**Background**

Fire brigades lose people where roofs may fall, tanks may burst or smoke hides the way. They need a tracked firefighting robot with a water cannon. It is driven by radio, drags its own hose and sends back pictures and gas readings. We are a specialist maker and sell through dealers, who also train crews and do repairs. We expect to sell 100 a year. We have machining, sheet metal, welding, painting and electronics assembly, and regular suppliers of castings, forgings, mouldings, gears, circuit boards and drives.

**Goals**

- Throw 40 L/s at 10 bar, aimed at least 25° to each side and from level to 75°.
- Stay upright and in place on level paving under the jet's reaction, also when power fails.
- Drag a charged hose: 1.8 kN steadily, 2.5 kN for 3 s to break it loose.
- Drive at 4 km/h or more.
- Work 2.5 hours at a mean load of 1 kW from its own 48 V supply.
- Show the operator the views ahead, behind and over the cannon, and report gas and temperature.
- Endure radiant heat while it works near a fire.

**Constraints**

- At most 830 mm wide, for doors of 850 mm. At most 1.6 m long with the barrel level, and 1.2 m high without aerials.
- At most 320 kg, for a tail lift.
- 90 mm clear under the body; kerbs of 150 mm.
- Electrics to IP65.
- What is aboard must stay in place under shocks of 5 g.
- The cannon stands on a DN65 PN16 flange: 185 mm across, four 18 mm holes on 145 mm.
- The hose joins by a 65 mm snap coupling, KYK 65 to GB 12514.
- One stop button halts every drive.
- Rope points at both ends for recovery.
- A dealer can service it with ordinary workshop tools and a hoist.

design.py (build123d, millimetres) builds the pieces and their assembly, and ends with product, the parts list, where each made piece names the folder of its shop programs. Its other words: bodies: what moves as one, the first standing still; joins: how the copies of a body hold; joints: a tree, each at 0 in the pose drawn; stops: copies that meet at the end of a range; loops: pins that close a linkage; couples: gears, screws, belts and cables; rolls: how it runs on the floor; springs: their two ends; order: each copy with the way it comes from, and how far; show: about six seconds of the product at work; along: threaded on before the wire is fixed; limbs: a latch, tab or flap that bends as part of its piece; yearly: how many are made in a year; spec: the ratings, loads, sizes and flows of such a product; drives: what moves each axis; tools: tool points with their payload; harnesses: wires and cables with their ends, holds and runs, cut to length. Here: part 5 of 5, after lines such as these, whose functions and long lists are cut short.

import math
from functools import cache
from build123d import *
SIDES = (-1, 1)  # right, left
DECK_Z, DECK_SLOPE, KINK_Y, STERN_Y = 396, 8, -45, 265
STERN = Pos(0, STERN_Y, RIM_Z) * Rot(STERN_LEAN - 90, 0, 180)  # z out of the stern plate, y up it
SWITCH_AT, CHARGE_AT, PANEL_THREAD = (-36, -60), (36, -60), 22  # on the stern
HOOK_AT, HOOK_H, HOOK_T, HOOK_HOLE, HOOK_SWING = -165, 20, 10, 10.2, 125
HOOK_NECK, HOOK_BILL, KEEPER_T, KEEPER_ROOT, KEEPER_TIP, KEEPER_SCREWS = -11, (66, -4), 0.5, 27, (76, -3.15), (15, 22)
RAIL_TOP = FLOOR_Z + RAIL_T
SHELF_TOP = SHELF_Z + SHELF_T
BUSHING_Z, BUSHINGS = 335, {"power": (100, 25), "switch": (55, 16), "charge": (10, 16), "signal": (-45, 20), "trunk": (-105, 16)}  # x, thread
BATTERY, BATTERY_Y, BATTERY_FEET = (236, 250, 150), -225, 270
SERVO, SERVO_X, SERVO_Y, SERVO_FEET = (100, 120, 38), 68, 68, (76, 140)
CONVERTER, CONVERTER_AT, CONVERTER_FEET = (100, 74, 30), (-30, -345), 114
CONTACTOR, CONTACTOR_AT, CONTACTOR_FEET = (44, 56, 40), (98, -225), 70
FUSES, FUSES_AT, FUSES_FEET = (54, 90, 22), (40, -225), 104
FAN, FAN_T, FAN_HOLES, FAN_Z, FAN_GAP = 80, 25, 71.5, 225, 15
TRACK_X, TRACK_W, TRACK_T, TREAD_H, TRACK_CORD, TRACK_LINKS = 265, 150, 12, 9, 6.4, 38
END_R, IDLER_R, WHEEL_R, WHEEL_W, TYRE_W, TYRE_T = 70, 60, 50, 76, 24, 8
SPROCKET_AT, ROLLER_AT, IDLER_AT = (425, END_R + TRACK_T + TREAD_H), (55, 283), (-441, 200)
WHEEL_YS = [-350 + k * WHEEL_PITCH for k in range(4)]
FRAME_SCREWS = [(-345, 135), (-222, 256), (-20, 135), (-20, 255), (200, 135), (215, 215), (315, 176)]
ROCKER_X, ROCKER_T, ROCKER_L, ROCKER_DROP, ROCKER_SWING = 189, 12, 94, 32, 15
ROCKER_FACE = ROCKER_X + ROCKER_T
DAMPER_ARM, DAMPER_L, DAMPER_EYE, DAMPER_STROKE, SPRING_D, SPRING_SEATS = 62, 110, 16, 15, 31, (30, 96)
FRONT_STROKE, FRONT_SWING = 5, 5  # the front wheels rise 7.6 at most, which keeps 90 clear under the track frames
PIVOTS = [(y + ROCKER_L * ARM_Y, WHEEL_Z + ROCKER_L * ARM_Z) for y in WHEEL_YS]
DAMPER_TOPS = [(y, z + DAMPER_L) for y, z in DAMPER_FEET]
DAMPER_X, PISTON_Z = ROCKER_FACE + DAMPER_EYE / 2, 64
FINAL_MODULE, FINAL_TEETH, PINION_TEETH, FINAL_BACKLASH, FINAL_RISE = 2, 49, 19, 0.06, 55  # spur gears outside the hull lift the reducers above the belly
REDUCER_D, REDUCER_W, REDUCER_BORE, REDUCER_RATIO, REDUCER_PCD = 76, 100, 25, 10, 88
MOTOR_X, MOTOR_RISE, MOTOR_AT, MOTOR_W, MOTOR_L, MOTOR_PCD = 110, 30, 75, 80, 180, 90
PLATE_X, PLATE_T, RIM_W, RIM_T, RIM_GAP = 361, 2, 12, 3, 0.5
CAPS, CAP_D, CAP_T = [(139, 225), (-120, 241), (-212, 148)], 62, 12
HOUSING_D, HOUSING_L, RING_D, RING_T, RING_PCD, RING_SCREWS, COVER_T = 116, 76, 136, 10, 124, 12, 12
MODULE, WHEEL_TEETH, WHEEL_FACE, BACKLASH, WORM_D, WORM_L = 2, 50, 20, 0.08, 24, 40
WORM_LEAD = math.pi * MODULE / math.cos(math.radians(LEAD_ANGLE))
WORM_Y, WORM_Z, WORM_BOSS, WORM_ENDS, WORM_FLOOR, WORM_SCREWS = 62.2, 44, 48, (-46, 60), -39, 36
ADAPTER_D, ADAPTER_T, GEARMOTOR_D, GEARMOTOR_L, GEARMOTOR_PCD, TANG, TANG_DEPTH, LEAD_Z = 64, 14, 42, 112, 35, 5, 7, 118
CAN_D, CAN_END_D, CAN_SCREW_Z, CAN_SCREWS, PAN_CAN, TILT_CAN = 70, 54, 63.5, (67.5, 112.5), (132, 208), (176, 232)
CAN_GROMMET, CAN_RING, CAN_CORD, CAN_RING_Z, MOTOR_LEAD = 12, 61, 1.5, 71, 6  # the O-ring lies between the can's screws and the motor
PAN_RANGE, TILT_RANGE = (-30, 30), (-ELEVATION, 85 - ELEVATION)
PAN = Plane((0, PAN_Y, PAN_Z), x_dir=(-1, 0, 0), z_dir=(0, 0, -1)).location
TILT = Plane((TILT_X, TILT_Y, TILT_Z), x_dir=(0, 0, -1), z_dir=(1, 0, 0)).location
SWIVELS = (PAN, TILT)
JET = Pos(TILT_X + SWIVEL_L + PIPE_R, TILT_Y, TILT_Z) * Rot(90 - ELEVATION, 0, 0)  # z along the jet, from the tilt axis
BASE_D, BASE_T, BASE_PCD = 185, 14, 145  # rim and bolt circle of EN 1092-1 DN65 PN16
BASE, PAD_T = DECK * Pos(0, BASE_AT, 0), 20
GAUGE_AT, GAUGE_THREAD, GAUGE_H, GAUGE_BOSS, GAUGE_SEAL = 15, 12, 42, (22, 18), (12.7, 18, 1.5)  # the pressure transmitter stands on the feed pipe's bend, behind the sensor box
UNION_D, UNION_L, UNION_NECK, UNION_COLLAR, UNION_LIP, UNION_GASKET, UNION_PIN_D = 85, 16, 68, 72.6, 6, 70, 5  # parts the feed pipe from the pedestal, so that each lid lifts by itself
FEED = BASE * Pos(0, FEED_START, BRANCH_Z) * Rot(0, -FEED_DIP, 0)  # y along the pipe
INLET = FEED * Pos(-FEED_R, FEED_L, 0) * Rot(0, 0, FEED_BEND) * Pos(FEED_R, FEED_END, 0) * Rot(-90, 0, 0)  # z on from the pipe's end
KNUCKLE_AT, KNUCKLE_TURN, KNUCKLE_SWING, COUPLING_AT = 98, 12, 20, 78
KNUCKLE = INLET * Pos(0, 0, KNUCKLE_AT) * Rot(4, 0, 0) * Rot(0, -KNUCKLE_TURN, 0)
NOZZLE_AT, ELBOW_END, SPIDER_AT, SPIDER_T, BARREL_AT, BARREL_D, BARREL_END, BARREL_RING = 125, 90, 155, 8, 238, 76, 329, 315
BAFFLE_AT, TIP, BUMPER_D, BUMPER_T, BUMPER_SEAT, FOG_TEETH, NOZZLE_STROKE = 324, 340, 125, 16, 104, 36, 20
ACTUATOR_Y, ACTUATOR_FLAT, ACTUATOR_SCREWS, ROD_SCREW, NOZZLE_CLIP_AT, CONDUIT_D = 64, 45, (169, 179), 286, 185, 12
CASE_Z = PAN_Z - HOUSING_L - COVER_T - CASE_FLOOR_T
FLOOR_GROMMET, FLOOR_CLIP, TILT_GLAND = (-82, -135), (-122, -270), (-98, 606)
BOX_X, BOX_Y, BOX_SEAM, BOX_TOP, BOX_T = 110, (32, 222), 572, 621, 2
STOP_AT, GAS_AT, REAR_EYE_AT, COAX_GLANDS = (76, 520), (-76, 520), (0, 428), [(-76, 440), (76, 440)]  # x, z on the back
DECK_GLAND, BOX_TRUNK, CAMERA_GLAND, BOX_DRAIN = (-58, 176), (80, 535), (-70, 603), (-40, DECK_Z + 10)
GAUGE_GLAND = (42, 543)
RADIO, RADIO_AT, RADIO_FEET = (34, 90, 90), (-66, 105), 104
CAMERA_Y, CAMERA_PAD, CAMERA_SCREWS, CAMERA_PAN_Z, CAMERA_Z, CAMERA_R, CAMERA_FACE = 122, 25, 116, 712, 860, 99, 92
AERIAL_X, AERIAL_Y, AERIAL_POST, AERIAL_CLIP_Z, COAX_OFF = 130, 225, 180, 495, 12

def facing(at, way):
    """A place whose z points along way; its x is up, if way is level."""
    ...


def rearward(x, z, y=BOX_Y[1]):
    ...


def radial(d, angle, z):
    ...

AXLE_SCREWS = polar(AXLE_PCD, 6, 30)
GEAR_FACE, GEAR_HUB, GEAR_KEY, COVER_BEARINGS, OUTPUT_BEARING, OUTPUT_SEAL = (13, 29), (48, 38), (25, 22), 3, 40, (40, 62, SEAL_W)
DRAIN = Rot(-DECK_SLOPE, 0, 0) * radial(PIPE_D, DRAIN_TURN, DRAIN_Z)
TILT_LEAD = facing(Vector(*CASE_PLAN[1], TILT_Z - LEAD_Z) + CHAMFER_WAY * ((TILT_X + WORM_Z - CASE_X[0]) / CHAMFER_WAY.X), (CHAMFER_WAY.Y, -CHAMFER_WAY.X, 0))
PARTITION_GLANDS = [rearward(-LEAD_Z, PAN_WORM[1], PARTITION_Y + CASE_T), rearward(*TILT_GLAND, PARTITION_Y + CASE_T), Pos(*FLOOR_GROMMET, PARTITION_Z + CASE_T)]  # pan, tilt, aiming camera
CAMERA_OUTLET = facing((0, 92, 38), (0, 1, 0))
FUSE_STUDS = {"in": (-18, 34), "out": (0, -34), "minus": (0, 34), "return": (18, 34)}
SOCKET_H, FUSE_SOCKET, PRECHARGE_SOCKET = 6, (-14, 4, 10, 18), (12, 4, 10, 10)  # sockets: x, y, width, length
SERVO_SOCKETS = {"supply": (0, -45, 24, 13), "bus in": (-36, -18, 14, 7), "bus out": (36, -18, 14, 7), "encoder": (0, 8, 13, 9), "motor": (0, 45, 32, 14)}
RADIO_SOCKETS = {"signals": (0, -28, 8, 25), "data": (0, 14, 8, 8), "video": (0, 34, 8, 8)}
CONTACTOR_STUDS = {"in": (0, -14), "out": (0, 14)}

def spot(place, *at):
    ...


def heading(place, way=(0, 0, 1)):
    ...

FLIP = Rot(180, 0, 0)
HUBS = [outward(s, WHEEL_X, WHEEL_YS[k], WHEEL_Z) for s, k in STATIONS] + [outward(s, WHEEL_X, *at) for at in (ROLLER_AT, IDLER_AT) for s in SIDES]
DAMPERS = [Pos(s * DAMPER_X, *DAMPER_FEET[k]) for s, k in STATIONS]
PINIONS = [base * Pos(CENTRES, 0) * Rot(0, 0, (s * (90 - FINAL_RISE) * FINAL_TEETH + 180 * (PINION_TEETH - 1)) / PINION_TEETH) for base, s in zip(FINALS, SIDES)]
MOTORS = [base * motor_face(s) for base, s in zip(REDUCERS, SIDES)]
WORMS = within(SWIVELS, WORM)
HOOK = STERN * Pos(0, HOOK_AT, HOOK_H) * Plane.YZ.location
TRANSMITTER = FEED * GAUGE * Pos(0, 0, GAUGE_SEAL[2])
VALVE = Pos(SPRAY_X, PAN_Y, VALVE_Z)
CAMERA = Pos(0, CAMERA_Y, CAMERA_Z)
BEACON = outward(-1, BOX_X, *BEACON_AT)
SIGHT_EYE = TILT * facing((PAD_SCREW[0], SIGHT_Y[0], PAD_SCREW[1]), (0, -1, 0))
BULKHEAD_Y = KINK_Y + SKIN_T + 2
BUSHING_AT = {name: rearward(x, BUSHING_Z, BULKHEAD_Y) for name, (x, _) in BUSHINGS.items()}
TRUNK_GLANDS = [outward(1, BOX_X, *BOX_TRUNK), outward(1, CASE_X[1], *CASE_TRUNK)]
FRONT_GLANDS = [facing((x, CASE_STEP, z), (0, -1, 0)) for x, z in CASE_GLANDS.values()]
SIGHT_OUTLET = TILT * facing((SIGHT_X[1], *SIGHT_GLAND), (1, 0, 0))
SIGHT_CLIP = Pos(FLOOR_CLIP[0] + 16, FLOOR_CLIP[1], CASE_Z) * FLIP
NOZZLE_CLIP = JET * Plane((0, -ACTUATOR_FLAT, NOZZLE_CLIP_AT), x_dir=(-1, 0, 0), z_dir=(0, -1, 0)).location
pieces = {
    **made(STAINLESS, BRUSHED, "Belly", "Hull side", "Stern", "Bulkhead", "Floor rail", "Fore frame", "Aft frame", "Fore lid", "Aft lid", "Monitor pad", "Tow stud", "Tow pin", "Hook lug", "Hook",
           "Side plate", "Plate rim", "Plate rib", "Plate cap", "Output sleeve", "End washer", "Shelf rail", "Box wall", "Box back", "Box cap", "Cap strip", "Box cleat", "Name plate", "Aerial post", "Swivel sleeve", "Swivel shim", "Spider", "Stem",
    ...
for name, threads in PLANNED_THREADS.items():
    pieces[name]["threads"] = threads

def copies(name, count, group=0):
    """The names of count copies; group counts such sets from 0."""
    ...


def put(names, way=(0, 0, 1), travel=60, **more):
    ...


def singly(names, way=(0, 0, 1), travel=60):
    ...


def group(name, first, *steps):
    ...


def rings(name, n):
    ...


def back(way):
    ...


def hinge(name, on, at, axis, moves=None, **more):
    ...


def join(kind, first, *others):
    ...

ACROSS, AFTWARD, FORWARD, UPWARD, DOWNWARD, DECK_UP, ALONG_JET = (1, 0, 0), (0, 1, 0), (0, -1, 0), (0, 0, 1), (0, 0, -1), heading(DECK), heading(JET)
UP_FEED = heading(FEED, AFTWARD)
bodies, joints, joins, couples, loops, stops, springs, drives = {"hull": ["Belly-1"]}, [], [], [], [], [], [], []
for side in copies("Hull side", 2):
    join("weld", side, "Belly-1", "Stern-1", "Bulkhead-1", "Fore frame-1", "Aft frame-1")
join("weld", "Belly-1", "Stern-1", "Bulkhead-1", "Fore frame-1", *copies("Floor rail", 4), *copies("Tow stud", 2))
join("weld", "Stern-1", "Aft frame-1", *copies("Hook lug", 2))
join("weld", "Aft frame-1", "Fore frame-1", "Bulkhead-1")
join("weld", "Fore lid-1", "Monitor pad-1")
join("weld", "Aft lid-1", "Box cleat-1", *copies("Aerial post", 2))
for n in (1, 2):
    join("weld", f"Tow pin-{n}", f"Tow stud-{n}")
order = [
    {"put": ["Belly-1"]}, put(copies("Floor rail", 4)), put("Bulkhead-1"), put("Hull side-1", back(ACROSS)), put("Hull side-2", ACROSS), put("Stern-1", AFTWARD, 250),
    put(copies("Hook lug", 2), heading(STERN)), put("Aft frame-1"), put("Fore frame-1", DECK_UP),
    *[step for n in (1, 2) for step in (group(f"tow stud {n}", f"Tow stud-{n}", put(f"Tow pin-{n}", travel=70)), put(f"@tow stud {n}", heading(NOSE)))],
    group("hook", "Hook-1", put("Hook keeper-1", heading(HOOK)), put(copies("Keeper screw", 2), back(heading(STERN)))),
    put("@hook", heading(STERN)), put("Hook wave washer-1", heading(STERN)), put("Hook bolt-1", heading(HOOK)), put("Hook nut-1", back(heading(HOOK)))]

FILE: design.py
# Track drives and running gear
for i, (s, hand) in enumerate(zip(SIDES, ("right", "left"))):
    n, out, axis, track = i + 1, (s, 0, 0), heading(MOTORS[i]), f"{hand} track"
    reducer, shaft, pinion, case, cover = f"{hand.title()} reducer-1", f"Drive shaft-{n}", f"Final pinion-{n}", f"Final drive case-{n}", f"Final drive cover-{n}"
    bodies[f"{hand} sprocket"] = [f"{name}-{n}" for name in ("Drive shaft", "Sprocket", "End washer", "End bolt", "Sprocket key", "Final gear", "Gear key", "Output bearing inner", "Gear bearing inner")] + copies("Drum", 2, i)
    bodies[f"{hand} pinion"] = [f"{name}-{n}" for name in ("Final pinion", "Reducer key", "Reducer output", "Pinion bearing inner", "Pinion end bearing inner")]
    bodies[f"{hand} rotor"] = [f"Drive motor shaft-{n}", f"Reducer input-{n}"]
    hinge(track, "hull", (s * TRACK_X, *SPROCKET_AT), ACROSS, f"{hand} sprocket")
    hinge(f"{hand} pinion", "hull", spot(PINIONS[i], 0, 0, sum(GEAR_FACE) / 2), ACROSS)
    hinge(f"{hand} rotor", "hull", spot(MOTORS[i]), axis)
    couples += [{"follows": f"{hand} pinion", "drive": track, "ratio": -FINAL_TEETH / PINION_TEETH, "between": [pinion, f"Final gear-{n}"]},
                {"follows": f"{hand} rotor", "drive": f"{hand} pinion", "ratio": REDUCER_RATIO, "between": [f"Reducer input-{n}", f"Reducer output-{n}"], "unit": True}]
    # 25.8 to 1 and 1.2 m/s: both tracks pull 2.2 kN at 36 A a motor and 3.3 kN at 56 A; the brakes hold 3.4 kN
    drives.append({"joint": track, "by": [f"Drive motor-{n}", f"Drive motor shaft-{n}"], "rated": 83, "peak": 128, "speed": 930, "brake": True})
    join("press", shaft, f"Output bearing inner-{n}", f"Gear bearing inner-{n}")
    join("press", pinion, f"Pinion bearing inner-{n}", f"Pinion end bearing inner-{n}")
    join("press", case, f"Shaft seal-{n}", *copies("Final drive dowel", 2, i))
    join("press", cover, f"Output sleeve-{n}")
    posts = [*copies("Pivot pin", 4, i), *copies("Damper post", 4, i), *copies("Plate post", 3, i), f"Roller axle-{n}", f"Tension post-{n}"]
    join("weld", f"Track frame-{n}", *posts)  # MAG plug welds from behind, and a fillet round the axle's collar; the stainless pins take 309L wire
    lift = [[-s * 50, 0, 0], [0, 0, 320]]
    order += [
        group(f"{hand} motor", [reducer, f"Reducer output-{n}", f"Reducer input-{n}"], put([f"Drive motor-{n}", f"Drive motor shaft-{n}"], axis), put(copies("Drive motor screw", 4, i), axis, 215)),
        {"put": [f"@{hand} motor"], "path": [lift[0], [0, -60, 0], [0, -85, 147], [0, -70, 40], lift[1]]}, put(copies("Bonded seal M6", 3, i), out), put(copies("Reducer screw", 3, i), out),
        group(f"{hand} output", shaft, put(rings("Output", n), out, 90), put(f"Gear key-{n}"), put(f"Final gear-{n}", back(out)), put(rings("Gear", n), back(out))),
        group(f"{hand} pinion", pinion, put(rings("Pinion end", n), out), put(rings("Pinion", n), back(out), 100)),
        group(f"{hand} cover", cover, put(f"Output sleeve-{n}", back(out)), put(f"Sleeve O-ring-{n}", back(out))),
        group(f"{hand} final drive", case, put(copies("Final drive dowel", 2, i), back(out)), put(f"@{hand} output", back(out), 120), put(f"@{hand} pinion", back(out)), put(f"@{hand} cover", back(out), 100),
              put(copies("Final drive bolt", 4, i), out), put(copies("Final drive nut", 4, i), back(out)), put(f"Shaft seal-{n}", out, 80), put(f"Reducer key-{n}", heading(PINIONS[i], ACROSS)), put(f"Sprocket key-{n}")),
        put(f"@{hand} final drive", out, 90), put(copies("Final drive screw", 4, i), out),
        group(f"{hand} frame", f"Track frame-{n}", put(posts, out)), put(f"@{hand} frame", out), put(copies("Frame screw", len(FRAME_SCREWS), i), out),
        *singly([f"Tension nut-{n}", f"Tension bolt-{n}"], AFTWARD),
        group(f"{hand} slide", f"Idler slide-{n}", put(f"Idler axle-{n}", out), put(copies("Axle screw", len(AXLE_SCREWS), i), out, 100)), put(f"@{hand} slide", out)]
    wheels = [(f"{hand} roller", 9 + i, "hull", f"Roller axle-{n}", f"Wheel hub-{9 + i}"), (f"{hand} idler", 11 + i, "hull", f"Idler axle-{n}", f"Idler-{n}")]
    for k in range(len(WHEEL_YS)):
        m = len(WHEEL_YS) * i + k + 1
        rocker, tube, rod = (f"{hand} {name} {k + 1}" for name in ("rocker", "damper", "damper rod"))
        bodies[rocker] = [f"{name}-{m}" for name in ("Rocker", "Rocker boss", "Rocker bush", "Wheel axle", "Bearing spacer", "Wheel circlip", "Damper screw")] + copies("Wheel bearing inner", 2, m - 1)
        spring = f"Spring-{m - n}" if k else f"Front spring-{n}"
        plunger, swing = (f"Damper rod-{m - n}", ROCKER_SWING) if k else (f"Front damper rod-{n}", FRONT_SWING)
        bodies[tube], bodies[rod] = [f"Damper tube-{m}"], [plunger]
        hinge(rocker, "hull", (s * ROCKER_FACE, *PIVOTS[k]), back(ACROSS), range=[0, swing])
        hinge(tube, "hull", (s * DAMPER_X, *DAMPER_TOPS[k]), ACROSS)
        joints.append({"name": rod, "type": "slide", "on": tube, "moves": rod, "at": spot(DAMPERS[m - 1], 0, 0, DAMPER_L / 2), "axis": UPWARD})
        loops.append({"between": [rod, rocker], "at": spot(DAMPERS[m - 1]), "axis": ACROSS})
        springs.append({"copy": spring, "from": [rod, spot(DAMPERS[m - 1], 0, 0, SPRING_SEATS[0])], "to": [tube, spot(DAMPERS[m - 1], 0, 0, SPRING_SEATS[1])]})
        stops += [{"joint": rocker, "at": at, "between": [plunger, f"Damper tube-{m}"]} for at in (0, swing)]
        join("weld", f"Rocker-{m}", f"Rocker boss-{m}", f"Wheel axle-{m}")  # MAG; the axle on both faces
        join("press", f"Rocker bush-{m}", f"Rocker boss-{m}")
        join("snap", f"Pivot circlip-{m}", f"Pivot pin-{m}")
        order += [
            group(rocker, f"Rocker-{m}", put([f"Rocker boss-{m}", f"Wheel axle-{m}"], out), put(f"Rocker bush-{m}", out)), put(f"@{rocker}", out, 200), put(f"Pivot circlip-{m}", out),
            put([f"Damper tube-{m}", plunger, spring], out, 180), put([f"Damper screw-{m}", f"Damper screw-{m + 8}"], out)]
        wheels.append((f"{hand} wheel {k + 1}", m, rocker, f"Wheel axle-{m}", f"Wheel hub-{m}"))
    for name, m, on, axle, hub in wheels:
        tyres = copies("Tyre", 2, m - 1) if "hub" in hub else []
        pressed = [*copies("Wheel bearing outer", 2, m - 1), f"Wheel seal-{m}", f"Wheel end cap-{m}"]
        bodies[name] = [hub, *tyres, *pressed]
        hinge(name, on, spot(HUBS[m - 1], 0, 0, WHEEL_W / 2), ACROSS)
        couples.append({"follows": name, "drive": track, "between": [(tyres or [hub])[-i], f"Sprocket-{n}"], "belt": f"Track-{n}"})
        join("press", hub, *pressed)
        join("snap", f"Wheel circlip-{m}", axle)
        join("glue", hub, *tyres)
        order += [group(name, hub, *[put(tyre, way) for tyre, way in zip(tyres, (back(out), out))], put(rings("Wheel", 2 * m - 1), back(out)), put(f"Wheel seal-{m}", back(out)),
                        put(f"Bearing spacer-{m}", out), put(rings("Wheel", 2 * m), out)),
                  put(f"@{name}", out, 150), put(f"Wheel circlip-{m}", out), put(f"Wheel end cap-{m}", out)]
    order += [*[put(name, out, 150) for name in (f"Drum-{2 * n - 1}", f"Sprocket-{n}", f"Drum-{2 * n}", f"End washer-{n}", f"End bolt-{n}")],
              {"put": [f"Shelf rail-{n}"], "path": [[-s * 60, 0, 0], [0, 0, 200]]}, put(copies("Bonded seal M5", 3, i), out, 25), put([*copies("Side screw", 2, i), f"Earth screw-{n}"], out, 25),
              {"put": [f"Earth nut-{n}"], "path": [[-s * 15, 0, 0], [0, 60, 0], *lift]},
              {"put": [f"Track-{n}"], "in_place": "wound"},  # it is endless, and is slipped on from the side with the idler's slide unbolted
              put(copies("Slide washer", 3, i), out, 180), put(copies("Slide bolt", 3, i), out, 180),
              group(f"{hand} side plate", f"Side plate-{n}", put([f"Plate rim-{n}", f"Plate rib-{n}"], back(out))), put(f"@{hand} side plate", out), put(copies("Plate cap", 3, i), out)]
    join("weld", f"Side plate-{n}", f"Plate rim-{n}", f"Plate rib-{n}")  # TIG stitches

# Electrics, lids and sensor box
join("weld", "Box wall-1", "Box back-1")  # TIG; the beads of silicone that close the box at the deck and round its cap are not drawn
join("weld", "Box cap-1", *copies("Cap strip", 2))  # spot welds
join("weld", "Box cap-1", "Right cap cheek-1", "Left cap cheek-1")  # TIG, tight from end to end, and dressed flush
join("glue", "Name plate-1", "Box wall-1")
join("glue", "Camera pad-1", "Box cap-1")
for n, wall in ((1, "Box wall-1"), (2, "Box back-1")):
    join("clamp", f"Aerial clip-{n}", f"Aerial post-{n}")
    join("snap", f"Pipe grommet-{n}", wall)
order += [
    put(["Power gland-1", "Signal gland-1", *copies("Gland M16", 2), "Trunk gland-1"], AFTWARD), put(["Main switch-1", "Charge socket-1"], heading(STERN)),
    put(["Battery-1", *copies("Servo drive", 2)], travel=320), put(copies("Floor screw", 12)),
    put(copies("Fan spacer", 4), AFTWARD), put("Fan-1", AFTWARD), put(copies("Fan screw", 4), AFTWARD),
    put("Electronics plate-1", travel=160), put(["Converter-1", "Contactor-1", "Fuse box-1", *copies("Standoff", 4)], travel=140), put(copies("Shelf screw", 4) + copies("Unit screw", 6)),
    put("Main board-1", travel=140), put(copies("Board screw", 4)),
    put("Aft lid seal-1"), group("aft lid", "Aft lid-1", put(["Box cleat-1", *copies("Aerial post", 2)])), put("@aft lid"), put(copies("Lid screw", 7, 1)),
    put(["Trunk gland-2", "Radio-1", *copies("Tall standoff", 4)]), put(copies("Radio screw", 2)), put("Sensor board-1"), put(copies("Board screw", 4, 1)),
    group("sensor box", "Box wall-1", put("Box back-1", AFTWARD, 200), put("Name plate-1", back(ACROSS)), put("Pipe grommet-1", FORWARD), put("Trunk gland-3", ACROSS), put("Lock nut M16-1", back(ACROSS)),
          put(["Pipe grommet-2", "Stop button-1", "Gas detector-1", "Small camera-1", "Box breather-1", "Transmitter gland-1", *copies("Coax gland", 2)], AFTWARD),
          put([*copies("Lock nut M22", 2), "Lock nut M16-5", "Lock nut M12-8", *copies("Lock nut M12", 4)[1:]], FORWARD)),
    put("@sensor box", travel=250), put(copies("Box foot screw", 4), travel=20), put(copies("Box screw", 7)[4:], FORWARD, 20),
    put(copies("Aerial clip", 2), travel=110), put(["Video aerial-1", "Data aerial-1"]),
    group("feed pipe", "Feed pipe-1", put("Transmitter boss-1", heading(FEED))), put("@feed pipe", UP_FEED, 480),
    *singly(["Bonded seal M12-1", "Pressure transmitter-1"], heading(FEED)),
    put("Fore lid seal-1", DECK_UP), group("fore lid", "Fore lid-1", put("Monitor pad-1", back(DECK_UP)), put("Battery vent-1", DECK_UP)),
    {"put": ["@fore lid"], "path": [[(PAD_T + 2) * v for v in DECK_UP], [-150 * v for v in UP_FEED], [100 * v for v in DECK_UP]]},
    put(copies("Lid screw", 7), DECK_UP)]


# Monitor
def swivel(i, name, fixed, turning):
    """Bodies, joins and steps of one swivel: fixed carries the housing, turning the sleeve."""
    n, nose, along, motor = i + 1, back(heading(SWIVELS[i])), heading(WORMS[i]), f"{name.title()} motor"
    one = lambda *names: [f"{piece}-{n}" for piece in names]
    bodies[fixed] += [*one("Swivel housing", "Swivel cap", "Swivel seal", "Pipe flange", "Grease nipple", "Motor adapter", "Can O-ring", "Can grommet", "Worm seal", "Worm tail bearing outer", "Worm head bearing outer"), f"{motor}-1", f"{name.title()} can-1",
                      *copies("Swivel bearing outer", 2, i), *copies(f"{name.title()} cap screw", RING_SCREWS), *copies("Flange bolt", RING_SCREWS, i), *copies("Gear motor screw", 4, i), *copies("Adapter screw", 4, i), *copies("Can screw", 2, i)]
    bodies[turning] += [*one("Swivel sleeve", "Worm wheel", "Stop pin", "Swivel key", "Swivel shim", "Swivel nut", "Swivel O-ring"), *copies("Swivel bearing inner", 2, i)]
    bodies[f"{name} worm"] = [*one("Worm", "Worm tail bearing inner", "Worm head bearing inner"), f"{motor} shaft-1"]
    hinge(f"{name} worm", fixed, spot(WORMS[i]), along)
    couples.append({"follows": f"{name} worm", "drive": name, "ratio": (WHEEL_TEETH, -WHEEL_TEETH)[i], "between": one("Worm", "Worm wheel")})
    join("press", f"Swivel sleeve-{n}", *copies("Swivel bearing inner", 2, i))
    join("press", f"Swivel housing-{n}", *one("Worm tail bearing outer", "Worm seal"))
    join("press", *one("Swivel cap", "Swivel seal"))
    join("snap", f"Can grommet-{n}", f"{name.title()} can-1")
    join("press", *one("Worm wheel", "Stop pin"))
    join("press", *one("Worm", "Worm head bearing inner"))
    stops.extend({"joint": name, "at": at, "between": one("Stop pin", "Swivel cap")} for at in (PAN_RANGE, TILT_RANGE)[i])
    return [
        group(f"{name} cap", f"Swivel cap-{n}", put(rings("Swivel", 2 * n), back(nose)), put(f"Swivel seal-{n}", back(nose))), put(f"@{name} cap", nose, 110), put(f"Swivel key-{n}", along),
        group(f"{name} wheel", f"Worm wheel-{n}", put(f"Stop pin-{n}", back(along))), put(f"@{name} wheel", nose, 90), put(f"Swivel shim-{n}", nose),
        group(f"{name} housing", f"Swivel housing-{n}", put(rings("Worm tail", n), along, 120)), put(f"@{name} housing", nose, 100), *singly(copies(f"{name.title()} cap screw", RING_SCREWS), back(nose), 26),
        put(rings("Swivel", 2 * n - 1), nose), put(f"Swivel nut-{n}", nose), put(f"Swivel O-ring-{n}", nose),
        put(f"Worm-{n}", along, 150, lead=WORM_LEAD, at=spot(WORMS[i])), put(rings("Worm head", n), along), put(f"Worm seal-{n}", back(along), 36)]


def worm_drive(i, name):
    """Steps for what is serviced on the finished monitor: motor, can and grease nipple."""
    n, along, motor = i + 1, heading(WORMS[i]), f"{name.title()} motor"
    return [
        group(f"{name} motor", [f"{motor}-1", f"{motor} shaft-1"], put(f"Motor adapter-{n}", back(along)), put(copies("Gear motor screw", 4, i), back(along)), put(f"Can O-ring-{n}", along, 130)),
        put(f"@{name} motor", along, 100), put(copies("Adapter screw", 4, i), along, 130),
        group(f"{name} can", f"{name.title()} can-1", put(f"Can grommet-{n}", AFTWARD, 10)), put(f"@{name} can", along, 135),
        *[put(screw, heading(WORMS[i] * radial(CAN_D, a, 0)), 35) for screw, a in zip(copies("Can screw", 2, i), CAN_SCREWS)], put(f"Grease nipple-{n}", back(along))]


bodies["turret"] = ["Riser elbow-1", "Return bend-1", "Spray nipple-1", "Spray valve-1", "Spray valve coil-1", "Spray head-1", "Spray cap-1", "Case floor-1", "Case wall-1", "Case roof-1", "Case lid-1", "Motor cover-1", "Floor grommet-1",
                    "Wall grommet-1", "Grease plug-1", "Sight box-1", "Sight cover-1", "Sight box screw-1", "Small camera-2", "Conduit clip-1", "Clip screw-1", "Monitor board-1", "Trunk gland-4", "Lock nut M16-2",
                    "Case partition-1", "Case rim-1", *copies("Motor gland", 2), "Sight gland-1", *copies("Lock nut M12", 7)[4:], *copies("Standoff screw", 6),
                    *copies("Case screw", 14), *copies("Case nut", 2), "Case gasket-1", *copies("Sight cover screw", 4), *copies("Case standoff", 6), *copies("Board screw", 14)[8:], "Conduit gland-2", "Conduit gland-3", "Valve gland-1", "Lock nut M16-6", "Lock nut M12-1"]
bodies["barrel"] = ["Outlet elbow-1", "Nozzle body-1", "Nozzle spigot-1", "Spigot O-ring-1", "Spider-1", "Stem-1", "Baffle-1", "Stem screw-1", "Baffle screw-1", "Nozzle O-ring-1", "Nozzle actuator-1", "Conduit clip-2", "Clip screw-2", *copies("Actuator screw", 2)]
bodies["pattern sleeve"] = ["Pattern sleeve-1", "Bumper-1", "Nozzle actuator rod-1", "Rod screw-1"]
bodies["camera yoke"], bodies["camera head"] = ["Camera yoke-1"], ["Camera head-1", "Camera lamps-1", "Camera bezel-1", "Camera lens-1"]
bodies["inlet"], bodies["hook"] = ["Inlet ball-1", "Hose coupling-1"], ["Hook-1", "Hook keeper-1", *copies("Keeper screw", 2)]
hinge("pan", "hull", spot(PAN, 0, 0, WORM_Z), UPWARD, "turret", range=list(PAN_RANGE))
hinge("tilt", "turret", spot(TILT, 0, 0, WORM_Z), back(ACROSS), "barrel", range=list(TILT_RANGE))
joints.append({"name": "nozzle", "type": "slide", "on": "barrel", "moves": "pattern sleeve", "at": spot(JET, 0, 0, ROD_SCREW), "axis": ALONG_JET, "range": [0, NOZZLE_STROKE]})
hinge("camera pan", "hull", (0, CAMERA_Y, CAMERA_PAN_Z), UPWARD, "camera yoke")
hinge("camera tilt", "camera yoke", spot(CAMERA), back(ACROSS), "camera head", range=[-90, 90])
hinge("inlet", "hull", spot(KNUCKLE), heading(KNUCKLE, AFTWARD), range=[KNUCKLE_TURN - KNUCKLE_SWING, KNUCKLE_TURN + KNUCKLE_SWING], holds_by=["Inlet socket-1", "Inlet ball-1"])
hinge("hook", "hull", spot(HOOK), heading(HOOK), range=[0, HOOK_SWING], holds_by=["Hook wave washer-1", "Hook-1"])
stops += [{"joint": "hook", "at": at, "between": ["Hook-1", "Stern-1"]} for at in (0, HOOK_SWING)]
drives += [  # peaks are those of the drivers' current limits; none of these has a brake, their worms and screws lock themselves
    {"joint": "pan", "by": ["Pan motor-1", "Pan motor shaft-1"], "rated": 45, "peak": 49, "speed": 24, "brake": True},
    {"joint": "tilt", "by": ["Tilt motor-1", "Tilt motor shaft-1"], "rated": 82, "peak": 91, "speed": 10, "brake": True},
    {"joint": "nozzle", "by": ["Nozzle actuator-1", "Nozzle actuator rod-1"], "rated": 400, "peak": 400, "speed": 5, "brake": True},
    {"joint": "camera pan", "by": ["Camera base-1", "Camera yoke-1"], "rated": 2, "peak": 3, "speed": 30, "brake": True},
    {"joint": "camera tilt", "by": ["Camera yoke-1", "Camera head-1"], "rated": 1.5, "peak": 2, "speed": 20, "brake": True}]
join("weld", "Pedestal-1", "Feed socket-1", "Swivel sleeve-1")  # the waterway is TIG welded in jigs that clock it
join("weld", "Feed pipe-1", "Transmitter boss-1")
join("weld", "Riser elbow-1", "Pipe flange-1", "Spray nipple-1", "Return bend-1")
join("weld", "Return bend-1", "Pipe flange-2")
join("weld", "Outlet elbow-1", "Swivel sleeve-2", "Nozzle spigot-1")
join("weld", "Case wall-1", "Case roof-1", "Case partition-1", "Case rim-1")  # TIG, tight all round the control box
join("weld", "Case partition-1", "Case roof-1", "Case rim-1")
join("weld", "Case rim-1", "Case roof-1")
join("press", "Case wall-1", *copies("Case nut", 2))
join("glue", "Case gasket-1", "Case lid-1")
join("snap", "Floor grommet-1", "Case floor-1")
join("snap", "Wall grommet-1", "Case wall-1")
join("snap", "Grease plug-1", "Case wall-1")
join("glue", "Bumper-1", "Pattern sleeve-1")
JET_UP, TILT_BOLTS = heading(JET, AFTWARD), copies("Flange bolt", RING_SCREWS, 1)
order += [
    group("pedestal", "Pedestal-1", group("union", "Feed socket-1", put("Feed nut-1", back(UP_FEED))), put("@union", UP_FEED), put("Swivel sleeve-1"), put("Drain valve-1", heading(BASE * DRAIN)), put("Feed gasket-1", UP_FEED)),
    {"put": ["@pedestal"], "path": [[-(UNION_L + 1) * v for v in UP_FEED], [130 * v for v in DECK_UP]]}, *singly(copies("Base washer", 4), DECK_UP, 20), *singly(copies("Base bolt", 4), DECK_UP, 50),
    put(["Inlet socket-1", "Inlet ball-1"], heading(INLET)), put("Hose coupling-1", heading(KNUCKLE)),
    group("case floor", "Case floor-1", put("Floor grommet-1", DOWNWARD), put("Conduit clip-1", DOWNWARD), put("Clip screw-1", DOWNWARD)), put("@case floor", travel=120),
    *swivel(0, "pan", "turret", "hull"),
    group("case", "Case wall-1", put(copies("Case nut", 2), ACROSS, 10), put("Case roof-1"), put("Case partition-1", AFTWARD, 80), put("Case rim-1", AFTWARD),
          put(["Conduit gland-2", "Valve gland-1"], FORWARD), {"put": [*copies("Motor gland", 2), "Lock nut M12-1"], "path": [[0, 15, 0], [40, 0, 10], [0, 80, 0]]},
          {"put": ["Lock nut M16-6"], "path": [[0, 15, 0], [-40, 0, 0], [0, 80, 0]]}, {"put": ["Sight gland-1"], "path": [[0, 0, 25], [0, 60, 0]]},
          {"put": copies("Lock nut M12", 2, 2), "path": [[0, -10, 0], [0, 0, -130]]}, put("Lock nut M12-7", DOWNWARD),
          put(copies("Standoff screw", 6), FORWARD, 15), put(copies("Case standoff", 6), AFTWARD),
          put("Wall grommet-1", heading(TILT_LEAD)), put("Trunk gland-4", ACROSS), put("Lock nut M16-2", back(ACROSS)),
          put("Monitor board-1", AFTWARD), put(copies("Board screw", 14)[8:], AFTWARD)),
    put("@case", travel=130), put(copies("Case screw", 2, 2), ACROSS),
    group("loop", "Riser elbow-1", put("Return bend-1", back(ACROSS)), put("Pipe flange-1", DOWNWARD), put("Pipe flange-2", ACROSS), put("Spray nipple-1")),
    put("@loop"), *singly(copies("Flange bolt", RING_SCREWS), travel=17),
    *worm_drive(0, "pan"), put("Motor cover-1", back(ACROSS), 90), put(copies("Case screw", 4), back(ACROSS)), put("Grease plug-1", ACROSS),
    group("tilt swivel", "Outlet elbow-1", put("Swivel sleeve-2", back(ACROSS)), put("Nozzle spigot-1", ALONG_JET), *swivel(1, "tilt", "turret", "barrel"), *worm_drive(1, "tilt"), put("Knob-1"), put("Knob screw-1", AFTWARD),
          put("Sight box-1", FORWARD), put("Sight box screw-1", FORWARD, 80), put("Small camera-2", FORWARD), put("Conduit gland-3", DOWNWARD)),
    {"put": ["@tilt swivel"], "path": [[12, 0, 0], [0, -250, 0]]}, {"put": TILT_BOLTS[1:3], "path": [[-17, 0, 0], [0, 30, 0], [0, 0, 200]]}, *singly(TILT_BOLTS[:1] + TILT_BOLTS[3:], back(ACROSS), 17),
    group("nozzle", "Spider-1", put("Stem-1", ALONG_JET), put("Stem screw-1", back(ALONG_JET)), put("Nozzle body-1", ALONG_JET, 220), put("Nozzle O-ring-1", ALONG_JET),
          put("Pattern sleeve-1", ALONG_JET, 110), put("Bumper-1", ALONG_JET), put("Baffle-1", ALONG_JET), put("Baffle screw-1", ALONG_JET),
          put(["Nozzle actuator-1", "Nozzle actuator rod-1"], JET_UP), put([*copies("Actuator screw", 2), "Rod screw-1"], JET_UP), put("Conduit clip-2", back(JET_UP)), put("Clip screw-2", back(JET_UP))),
    put("Spigot O-ring-1", ALONG_JET), put("@nozzle", ALONG_JET), put(["Spray valve-1", "Spray valve coil-1"]), put("Spray head-1"), put("Spray cap-1"),
    put("Sight cover-1", back(ACROSS), 20), put(copies("Sight cover screw", 4), back(ACROSS), 20),
    group("box cap", "Box cap-1", put(copies("Cap strip", 2), DOWNWARD), put("Right cap cheek-1", back(ACROSS)), put("Left cap cheek-1", ACROSS),
          put(["Beacon-1", "Beacon dome-1"], back(ACROSS)), put("Lock nut M16-4", ACROSS), put("Conduit gland-1", AFTWARD), put("Lock nut M16-3", FORWARD),
          put(copies("Bonded seal M6", 10)[6:]), put(["Camera pad-1", *copies("Camera spacer", 4)]), put(["Camera base-1", *bodies["camera yoke"], *bodies["camera head"]]), *singly(copies("Camera screw", 4), travel=46), put(copies("Camera nut", 4), DOWNWARD, 15)),
    group("case lid", "Case lid-1", put("Case gasket-1", FORWARD)), put("@case lid", AFTWARD), put(copies("Case screw", 14)[6:], AFTWARD, 20), put("@box cap"), put(copies("Box screw", 2), FORWARD, 20), put(copies("Box screw", 2, 1), AFTWARD, 20)]
bodies["tilt worm"] += ["Knob-1", "Knob screw-1"]

# Rails: 48 V from the battery, 80 A fuse, through the contactor to both servo drives, each set to 36 A, and 56 A for 3 s; 48 V, 10 A fuse, through the main switch to the converter;
#   48 V, 3 A fuse, through the main board's precharge relay and 15 ohms to the drives: 3.6 A at most, and the contactor closes once they report 90% of the battery's voltage;
#   24 V, 20 A, from the converter to the main board, which splits it into two rails that the trunks take to the sensor and monitor boards:
#   +24V, 4 A fuse, 1.7 A, for the controllers, radio, sensors, coils and spray valve, with a 2 A fuse of its own for the monitor's trunk;
#   DRIVE_24V, 10 A fuse, 7.8 A and 8.9 at the drivers' limits, on two cores, through the stop relay and an electronic breaker to pan (3.2 A), tilt (2.6), nozzle (0.5) and the pan-tilt camera (1.5).
#   The breaker holds a short to 11 A and cuts it off within 7 ms, so the converter gives 15 A at most and +24V stays up.
# Track motors, their brakes and encoders: servo drives, by a power and an encoder cable each; the drives are on the main board's CAN bus.
# Stop button: in series with the coils of the contactor, the precharge relay and the stop relay, and with the servo drives' safe torque off inputs, by the trunk; it cuts all seven drives,
#   and leaves radio, small cameras and spray on. The main switch takes the 24 V off the same loop. The contactor's auxiliary contact is read, and a welded contactor bars the next start.
# Fan, contactor coil and precharge relay: switches on the main board, which also has the inclinometer. The 48 V is isolated from the hull; the earth screws take a bonding lead while it is charged.
# Pan, tilt and nozzle motors, the absolute encoders' RS-485 bus, spray valve and aiming camera: monitor board. Camera, radio, beacon, gas detector and pressure transmitter: sensor board.
PINS = {  # nets of each plug, from pin 1 on
    "supply": ["RAW_24V", "RAW_24V", "GND", "GND"], "coil": ["STOP", "COIL", "CLOSED", "GND", None], "drives": ["CANH", "CANL", "GND", "STOP"], "fan": ["FAN_24V", "FAN"], "precharge": ["PRECHARGE+", "+48V"],
    "trunk": ["DRIVE_24V", "DRIVE_24V", "+24V", "CANH", "GND", "GND", "STOP", "CANL"], "monitor": ["DRIVE_24V", "DRIVE_24V", "MONITOR_24V", "CANH", None, "GND", "GND", "SIGHT_VIDEO", "CANL", None],
    "camera": ["CAMERA_24V", "GND", "AUX_A", "AUX_B", "CAMERA_VIDEO", "GND"], "radio": ["RADIO_24V", "GND", "RADIO_A", "RADIO_B", "SIGHT_VIDEO", "CAMERA_VIDEO", "REAR_VIDEO", "GND"],
    "stop": ["AUX_24V", "STOP"], "beacon": ["AUX_24V", "BEACON"], "gas": ["AUX_24V", "GND", "AUX_A", "AUX_B"], "rear": ["AUX_24V", "GND", "REAR_VIDEO"], "pressure": ["AUX_24V", "PRESSURE", None, None, None],
    "pan": ["PAN_1", "ENCODER_A", "+3V3", "PAN_2", "ENCODER_B", "GND"], "tilt": ["TILT_1", "TILT_2", "ENCODER_A", "ENCODER_B", "+3V3", "GND"],
    "nozzle": ["NOZZLE_1", "NOZZLE_2"], "valve": ["AUX_24V", "VALVE"], "sight": ["AUX_24V", "GND", "SIGHT_VIDEO"]}
harnesses = []
LUG_T = 2  # of the drives' ring terminal
HEAVY_CONTACT = 7  # amps of the Micro-Fit contact for 0.75 mm2, 43030-0038
COLOURS = ["brown", "white", "green", "yellow", "grey", "pink", "blue", "red"]


def port(on, by, at, out, **more):
    return {"on": on, "by": by, "at": list(at), "out": list(out), **more}


def lead(on, place, by="lead", **more):
    return port(on, by, spot(place), heading(place), **more)


def header(board, n, **more):
    return {"board": f"{board} board-1", "ref": f"J{n}", **more}


def threaded(board, n, **more):
    """A plug whose housing goes on once the cable is through its gland."""
    return header(board, n, fitted_in_place=True, **more)


def gripped(by, place, z=13):
    return {"by": by, "at": spot(place, 0, 0, z), "along": heading(place)}


def clip_hold(n, place):
    return {"by": f"Conduit clip-{n}", "at": spot(place, -16, 0, CONDUIT_D / 2 + 2), "along": heading(place, AFTWARD)}


def cable(kind, d, nets, amps, start="a", end="b"):
    """amps: what the supply and its return carry, by their pins."""
    pins = [(str(k + 1), net) for k, net in enumerate(nets) if net]
    return {"kind": kind, "d": d, "from": start, "to": end, "cores": [[net, pin, pin, colour, amps.get(int(pin), 0.05)] for (pin, net), colour in zip(pins, COLOURS)]}


def harness(name, after, ends, runs, holds={}, **contents):
    harnesses.append({"name": name, "after": after, "ends": ends, "holds": holds, "runs": runs, **contents})


def link(name, after, a, b, *way, **more):
    """A harness with two ends."""
    harness(name, after, {"a": a, "b": b}, [["a", *way, "b"]], **more)


def fuse_stud(name, out=AFTWARD):
    return port("Fuse box-1", "ring M6", spot(Pos(*FUSES_AT, SHELF_TOP), *FUSE_STUDS[name], FUSES[2]), out, row=UPWARD)


def contactor_stud(name, out, over=0):
    return port("Contactor-1", "ring M6", spot(Pos(*CONTACTOR_AT, SHELF_TOP), *CONTACTOR_STUDS[name], CONTACTOR[2] + over), out, row=UPWARD)


def servo_port(n, name, by, **more):
    return port(f"Servo drive-{n}", by, spot(Pos(SIDES[n - 1] * SERVO_X, SERVO_Y, RAIL_TOP), *SERVO_SOCKETS[name][:2], SERVO[2] + SOCKET_H), UPWARD, row=ACROSS, **more)


def radio_port(name, by):
    return port("Radio-1", by, spot(Pos(*RADIO_AT, DECK_Z), *RADIO_SOCKETS[name][:2], RADIO[2] + SOCKET_H), UPWARD, row=AFTWARD)


# In the hull
IN_HULL, BATTERY_LEADS = "Board screw-1", Pos(0, BATTERY_Y + BATTERY[1] / 2 - 12, RAIL_TOP + BATTERY[2])
CONVERTER_LEADS = [rearward(CONVERTER_AT[0] + s * 30, SHELF_TOP + 14, CONVERTER_AT[1] + CONVERTER[1] / 2) for s in SIDES]
link("Battery plus", IN_HULL, lead("Battery-1", BATTERY_LEADS * Pos(22, 0)), fuse_stud("in"), 90, wires=[["BAT+", "a.1", "b.1", "16 mm2 red silicone", 76]])
link("Battery minus", IN_HULL, lead("Battery-1", BATTERY_LEADS * Pos(40, 0)), fuse_stud("minus"), 90, wires=[["0V", "a.1", "b.1", "16 mm2 black silicone", 76]])
link("Fuse link", IN_HULL, fuse_stud("out", FORWARD), contactor_stud("in", FORWARD), 110, [70, -292, 312], wires=[["FUSED+", "a.1", "b.1", "16 mm2 red silicone", 76]])
harness("Drive supply", IN_HULL, {"plus": contactor_stud("out", AFTWARD), "minus": fuse_stud("return"), "right": servo_port(1, "supply", "XT90", fitted_in_place=True), "left": servo_port(2, "supply", "XT90", fitted_in_place=True)},
        [["plus", 185, "gland"], ["minus", 178, "gland"], ["gland", 290, [60, 40, 305], [-50, 35, 245], "right"], ["gland", 205, [95, 40, 290], "left"]], {"gland": gripped("Power gland-1", BUSHING_AT["power"], 17)},
        wires=[[net, f"{pole}.1", f"{hand}.{pin}", f"AWG8 {colour} silicone", 36] for hand in ("right", "left") for net, pole, pin, colour in (("+48V", "plus", 1, "red"), ("0V", "minus", 2, "black"))])
harness("Control supply", IN_HULL, {"fuse": lead("Fuse box-1", Pos(*FUSES_AT, SHELF_TOP) * Pos(*FUSE_SOCKET[:2], FUSES[2] + SOCKET_H), "ferrule", row=AFTWARD, pitch=7), "converter": lead("Converter-1", CONVERTER_LEADS[1], row=ACROSS, pitch=5),
                                    "a": {"by": "strip", "at": [BUSHINGS["switch"][0], -90, BUSHING_Z], "along": AFTWARD}, "b": lead("Main switch-1", STERN * Pos(*SWITCH_AT, -36) * FLIP, "ferrule", row=ACROSS, pitch=8)},
        [["fuse", 152, [31, -196, 326], "a"], ["converter", 243, [7, -270, 295], [7, -195, 302], "a"], ["a", 67, "gland", 310, "b"]], {"gland": gripped("Gland M16-1", BUSHING_AT["switch"])},
        wires=[["CONTROL+", "fuse.1", "a.1", "1.5 mm2 red", 6], ["SWITCHED+", "a.2", "converter.1", "1.5 mm2 orange", 6], ["0V", "fuse.2", "converter.2", "1.5 mm2 black", 6]],
        cables=[cable("2x1.5 cable", 7.4, ["CONTROL+", "SWITCHED+"], {1: 6, 2: 6})])
link("Charge lead", IN_HULL, lead("Battery-1", BATTERY_LEADS * Pos(-5, 0)), lead("Charge socket-1", STERN * Pos(*CHARGE_AT, -22) * FLIP, "solder", row=ACROSS, pitch=6), 130, "gland", 330,
     holds={"gland": gripped("Gland M16-2", BUSHING_AT["charge"])}, cables=[cable("2x1.5 cable", 7.4, ["CHARGE+", "CHARGE-"], {1: 10, 2: 10})])
link("Board supply", IN_HULL, lead("Converter-1", CONVERTER_LEADS[0], row=ACROSS, pitch=3), header("Main", 1, amps=HEAVY_CONTACT), 90, [-64, -270, 320],
     wires=[[net, f"a.{k + 1}", f"b.{k + 1}", f"0.75 mm2 {'black' if net == 'GND' else 'red'}", 5.3] for k, net in enumerate(PINS["supply"])])
link("Contactor coil", IN_HULL, header("Main", 2), port("Contactor-1", "lead", (CONTACTOR_AT[0] - CONTACTOR[0] / 2, CONTACTOR_AT[1] - 16, SHELF_TOP + 35), back(ACROSS)), 100, [20, -241, 320],
     wires=[[net, f"a.{k + 1}", f"b.{k + 1}", f"AWG22 {COLOURS[k]}", 0.2] for k, net in enumerate(PINS["coil"]) if net])
harness("Precharge", IN_HULL, {"a": header("Main", 6), "fuse": lead("Fuse box-1", Pos(*FUSES_AT, SHELF_TOP) * Pos(*PRECHARGE_SOCKET[:2], FUSES[2] + SOCKET_H), "ferrule"), "link": contactor_stud("out", back(ACROSS), LUG_T)},
        [["fuse", 110, "a"], ["link", 130, "a"]], wires=[["PRECHARGE+", "fuse.1", "a.1", "0.75 mm2 orange silicone", 0.2], ["+48V", "link.1", "a.2", "0.75 mm2 red silicone", 0.2]])  # the second is a fusible link
harness("Drive signals", IN_HULL, {"a": threaded("Main", 3), "b": servo_port(1, "bus in", "JST XH 4"), "c": threaded("Main", 4), "fan": port("Fan-1", "JST XH 2", (-25, BULKHEAD_Y + FAN_GAP + FAN_T - 4, FAN_Z + FAN / 2), UPWARD, row=ACROSS, fitted_in_place=True)},
        [["a", 205, "gland"], ["c", 205, "gland"], ["gland", 235, [-80, 55, 280], "b"], ["gland", 125, [-35, 25, 315], "fan"]], {"gland": gripped("Signal gland-1", BUSHING_AT["signal"], 16)},
        cables=[cable("4x0.25 screened cable", 5.2, PINS["drives"], {}), cable("2x0.34 cable", 4.8, PINS["fan"], {1: 0.1, 2: 0.1}, "c", "fan")])
link("Drive bus link", IN_HULL, servo_port(1, "bus out", "JST XH 4", keyed="either socket will do"), servo_port(2, "bus in", "JST XH 4"), 180, [0, 62, 215], cables=[cable("4x0.25 screened cable", 5.2, PINS["drives"], {})])
for n, (s, hand) in enumerate(zip(SIDES, ("Right", "Left")), 1):
    motor, inboard = f"Drive motor-{n}", MOTORS[n - 1] * facing((-MOTOR_W / 2, 0, 110), (-1, 0, 0))
    harness(f"{hand} motor", IN_HULL, {"a": servo_port(n, "motor", "ferrule", pitch=9), "b": lead(motor, inboard, row=heading(inboard, ACROSS), pitch=6)}, [{"via": ["a", 190, [s * 25, 170, 225], "b"], "cover": "ties"}],
            wires=[[f"{hand} {phase}", f"a.{k}", f"b.{k}", f"6 mm2 {colour} silicone", 36] for k, (phase, colour) in enumerate(zip("UVW", ("yellow", "green", "blue")), 1)])
    link(f"{hand} encoder and brake", IN_HULL, servo_port(n, "encoder", "Micro-Fit 2x3"), lead(motor, MOTORS[n - 1] * Pos(-20, 0, MOTOR_L)), 170,
         cables=[cable("6x0.25 screened cable", 6, [f"{hand} {net}" for net in ("5V", "data+", "brake+", "0V", "data-", "brake-")], {3: 0.4, 6: 0.4})])
link("Trunk", IN_HULL, header("Main", 5, amps=HEAVY_CONTACT), threaded("Sensor", 1, after="@feed pipe", amps=HEAVY_CONTACT), 210, [-105, -160, 345], "bulkhead", 270, [-75, 120, 325], "deck", 360, [0, 168, 560],
     holds={"bulkhead": gripped("Trunk gland-1", BUSHING_AT["trunk"]), "deck": {**gripped("Trunk gland-2", Pos(*DECK_GLAND, DECK_Z)), "after": "Trunk gland-2"}},
     cables=[cable("8x0.75 twisted pair cable", 8.5, PINS["trunk"], {1: 4.5, 2: 4.5, 3: 1.6, 5: 5.2, 6: 5.2, 7: 0.2})])

# In the sensor box, over the feed pipe
IN_BOX = "@feed pipe"
link("Stop loop", IN_BOX, header("Sensor", 5), port("Stop button-1", "ferrule", (STOP_AT[0], BOX_Y[1] - 30, STOP_AT[1] - 10), DOWNWARD, row=AFTWARD, pitch=8), 100,
     wires=[[net, f"a.{k + 1}", f"b.{k + 1}", "AWG22 yellow", 0.2] for k, net in enumerate(PINS["stop"])])

link("Gas detector", IN_BOX, header("Sensor", 7), port("Gas detector-1", "lead", (GAS_AT[0], BOX_Y[1] - 19, GAS_AT[1] + 10), UPWARD), 285, [48, 190, 520], [-20, 198, 570], cables=[cable("4x0.25 screened cable", 5.3, PINS["gas"], {1: 0.1, 2: 0.1})])
link("Pressure transmitter", "Pressure transmitter-1", threaded("Sensor", 9), lead("Pressure transmitter-1", TRANSMITTER * Pos(0, 0, GAUGE_H)), 230, "gland", 175, [30, 305, 600],
     holds={"gland": gripped("Transmitter gland-1", rearward(*GAUGE_GLAND))}, cables=[cable("2x0.14 screened cable", 3.4, PINS["pressure"], {})])
link("Rear camera", IN_BOX, header("Sensor", 8), lead("Small camera-1", rearward(*REAR_EYE_AT) * Pos(0, 0, -10) * FLIP), 105, [30, 165, 440], cables=[cable("3x0.14 screened cable", 3.4, PINS["rear"], {})])
link("Radio", IN_BOX, header("Sensor", 4), radio_port("signals", "JST XH 8"), 295, [0, 72, 565], cables=[cable("8x0.25 screened cable", 6.5, PINS["radio"], {1: 0.7, 2: 0.7})])
for n, (s, name, way) in enumerate(((-1, "Video", [185, [-96, 150, 520], [-92, 180, 455]]), (1, "Data", [345, [0, 128, 560], [92, 150, 500], [90, 190, 445]])), 1):
    foot = Pos(s * AERIAL_X, AERIAL_Y + COAX_OFF)
    link(f"{name} feeder", IN_BOX, {**radio_port(name.lower(), "SMA"), "fitted_in_place": True, "keyed": "coloured sleeve"}, port(f"{name} aerial-1", "lead", spot(foot, 0, 0, DECK_Z + AERIAL_POST + 1), DOWNWARD), *way, "gland", 110, [s * 105, 262, 448], "clip", 83,
         holds={"gland": gripped(f"Coax gland-{n}", rearward(*COAX_GLANDS[n - 1])), "clip": gripped(f"Aerial clip-{n}", foot, AERIAL_CLIP_Z)}, cables=[{"kind": "coax RG316", "d": 2.8, "from": "a", "to": "b", "amps": 0.3}])
link("Beacon", IN_BOX, header("Sensor", 6), lead("Beacon-1", BEACON * Pos(0, 0, -10) * FLIP), 330, [50, 145, 575], cables=[cable("2x0.34 cable", 4.8, PINS["beacon"], {1: 0.1, 2: 0.1})])
harness("Camera", IN_BOX, {"a": threaded("Sensor", 3), "b": lead("Camera base-1", Pos(0, CAMERA_Y, BOX_TOP + CAMERA_PAD) * CAMERA_OUTLET)},
        [["a", 375, [55, 112, 565], [-35, 150, 603], "gland"], {"via": ["gland", 205, [-35, 295, 645], "b"], "cover": "grey conduit 8"}], {"gland": {**gripped("Conduit gland-1", rearward(*CAMERA_GLAND)), "after": "@box cap"}},
        cables=[cable("6x0.34 screened cable", 7.2, PINS["camera"], {1: 1.5, 2: 1.5})])

# On the monitor
ON_MONITOR = "Spray cap-1"
link("Monitor trunk", ON_MONITOR, threaded("Sensor", 2), threaded("Monitor", 1, out=DOWNWARD), 150, [56, 93, 505], "box", 510, [280, -30, 550], "case", 180,
     holds={"box": gripped("Trunk gland-3", TRUNK_GLANDS[0]), "case": gripped("Trunk gland-4", TRUNK_GLANDS[1])}, cables=[cable("8x0.5 screened robot cable", 8.1, PINS["monitor"], {1: 3.7, 2: 3.7, 3: 1, 6: 4, 7: 4})])
link("Pan motor", ON_MONITOR, threaded("Monitor", 2, out=DOWNWARD), lead("Pan motor-1", WORMS[0] * radial(GEARMOTOR_D, 0, LEAD_Z)), 140, "gland", 42,
     holds={"gland": gripped("Motor gland-1", PARTITION_GLANDS[0])}, cables=[cable("6x0.34 cable", MOTOR_LEAD, PINS["pan"], {1: 3.6, 4: 3.6})])
link("Tilt motor", ON_MONITOR, threaded("Monitor", 3, out=DOWNWARD), lead("Tilt motor-1", WORMS[1] * radial(GEARMOTOR_D, 0, LEAD_Z)), 205, [-62, -150, 595], [-82, -120, 590], "gland", 215, [-100, -218, 611], spot(TILT_LEAD),
     holds={"gland": gripped("Motor gland-2", PARTITION_GLANDS[1])}, cables=[cable("6x0.34 cable", MOTOR_LEAD, PINS["tilt"], {1: 2.9, 2: 2.9})])
link("Spray valve", ON_MONITOR, threaded("Monitor", 5, out=DOWNWARD), lead("Spray valve coil-1", VALVE * facing((-58, 15, 8), (0, 1, 0))), 160, [-112, -135, 618], [-120, -122, 648], "gland", 155,
     holds={"gland": gripped("Valve gland-1", FRONT_GLANDS[1])}, cables=[cable("2x0.34 cable", 4.8, PINS["valve"], {1: 0.4, 2: 0.4})])
harness("Nozzle", ON_MONITOR, {"a": threaded("Monitor", 4, out=DOWNWARD), "b": lead("Nozzle actuator-1", JET * facing((14, ACTUATOR_Y - 6, ACTUATOR_SCREWS[1] + 20), (1, 0, 0)))},
        [["a", 150, [45, -125, 620], "gland"], {"via": ["gland", 495, [70, -340, 642], [36, -455, 672], "clip"], "cover": "grey conduit 8"}, ["clip", 165, spot(JET, 56, -15, 208), "b"]],
        {"gland": gripped("Conduit gland-2", FRONT_GLANDS[0]), "clip": clip_hold(2, NOZZLE_CLIP)}, cables=[cable("2x0.34 robot cable", 4.8, PINS["nozzle"], {1: 0.5, 2: 0.5})])
harness("Aiming camera", ON_MONITOR, {"a": threaded("Monitor", 6, out=DOWNWARD), "b": lead("Small camera-2", SIGHT_EYE * Pos(0, 0, -10) * FLIP)},
        [["a", 95, "box", 200, [*FLOOR_GROMMET, CASE_Z], [-105, -190, 500], "clip"], {"via": ["clip", 370, [-164, -366, 510], [-164, -479, 543], "gland"], "cover": "grey conduit 8"}, ["gland", 70, "b"]],
        {"box": gripped("Sight gland-1", PARTITION_GLANDS[2]), "clip": clip_hold(1, SIGHT_CLIP), "gland": gripped("Conduit gland-3", SIGHT_OUTLET)}, cables=[cable("3x0.25 cable", 4.8, PINS["sight"], {})])

# A level jet at 10 bar would balance the robot's weight about the sprockets. From the pressure transmitter and the inclinometer the controller therefore keeps 1.5 against
# tipping and a grip of 0.5: on level ground a straight jet stays above 20 degrees at any pressure up to 10 bar, and the barrel comes lower only once the nozzle's actuator has
# reached its end switch at fog. The nozzle stays there until the barrel is up again, so at a stop, a reset or a loss of power nothing has to move.
# Fog leaves 0.6 of the reaction: level at 10 bar, that is 1.7 against tipping and a grip of 0.39.
JET_REACTION = 1800  # newtons, of 40 L/s at 1.0 MPa
product = {
    "name": "Tracked firefighting robot with water monitor",
    "yearly": 100,
    "pieces": pieces, "bodies": bodies, "joins": joins, "joints": joints, "stops": stops, "loops": loops, "couples": couples, "springs": springs, "drives": drives,
    "limbs": [{"name": "keeper", "of": "Hook keeper-1", "box": [[KEEPER_ROOT + 1, -HOOK_H, -1], [KEEPER_TIP[0] + 1, 0, HOOK_T]], "at": spot(HOOK, KEEPER_ROOT + 1, HOOK_NECK, 0), "axis": heading(HOOK), "range": [0, 16]}],
    "rolls": {"along": FORWARD, "wheels": [["right track", "Drum-1", "Drum-2"], ["left track", "Drum-3", "Drum-4"]]},
    "tools": [{"on": "Pattern sleeve-1", "at": spot(JET, 0, 0, TIP), "payload_kg": 3}],  # the water in the barrel and a foam tube
    "order": order, "harnesses": harnesses,
    "show": [
        {"move": {"roll": 400}, "seconds": 1.2},
        {"move": {"camera pan": -60, "camera tilt": 25}, "seconds": 0.8},
        {"move": {"pan": -28, "tilt": -35, "nozzle": NOZZLE_STROKE, "camera pan": -28, "camera tilt": 5}, "seconds": 1.5},
        {"move": {"pan": 28, "tilt": -20, "camera pan": 28}, "seconds": 1.5},
        {"move": {"pan": 0, "tilt": 25, "nozzle": 0, "camera pan": 0, "camera tilt": 60}, "seconds": 1.2}],
    "spec": {
        "size": [2 * (PLATE_X + PLATE_T + CAP_T), None, None],
        "grams": 260000,
        "volts": 48, "watts": 1000, "ip": 65, "run_hours": 2.5,  # hull, sensor box, control box, gear cases and motor cans are sealed; the gear cover only sheds water, and is open below
        "mates": [["Pedestal-1", f"PCD {BASE_PCD}"]],
        "loads": [{"on": "Nozzle body-1", "newtons": JET_REACTION, "way": back(ALONG_JET), "at": spot(JET, 0, 0, BARREL_END)}, {"in": "Return bend-1", "bar": 10}],
        "flows": [{"of": "water", "bar": 10, "in": spot(KNUCKLE, 0, 0, COUPLING_AT + 85), "out": spot(JET, 17, 0, BAFFLE_AT - 14), "bore": 15}]},
}
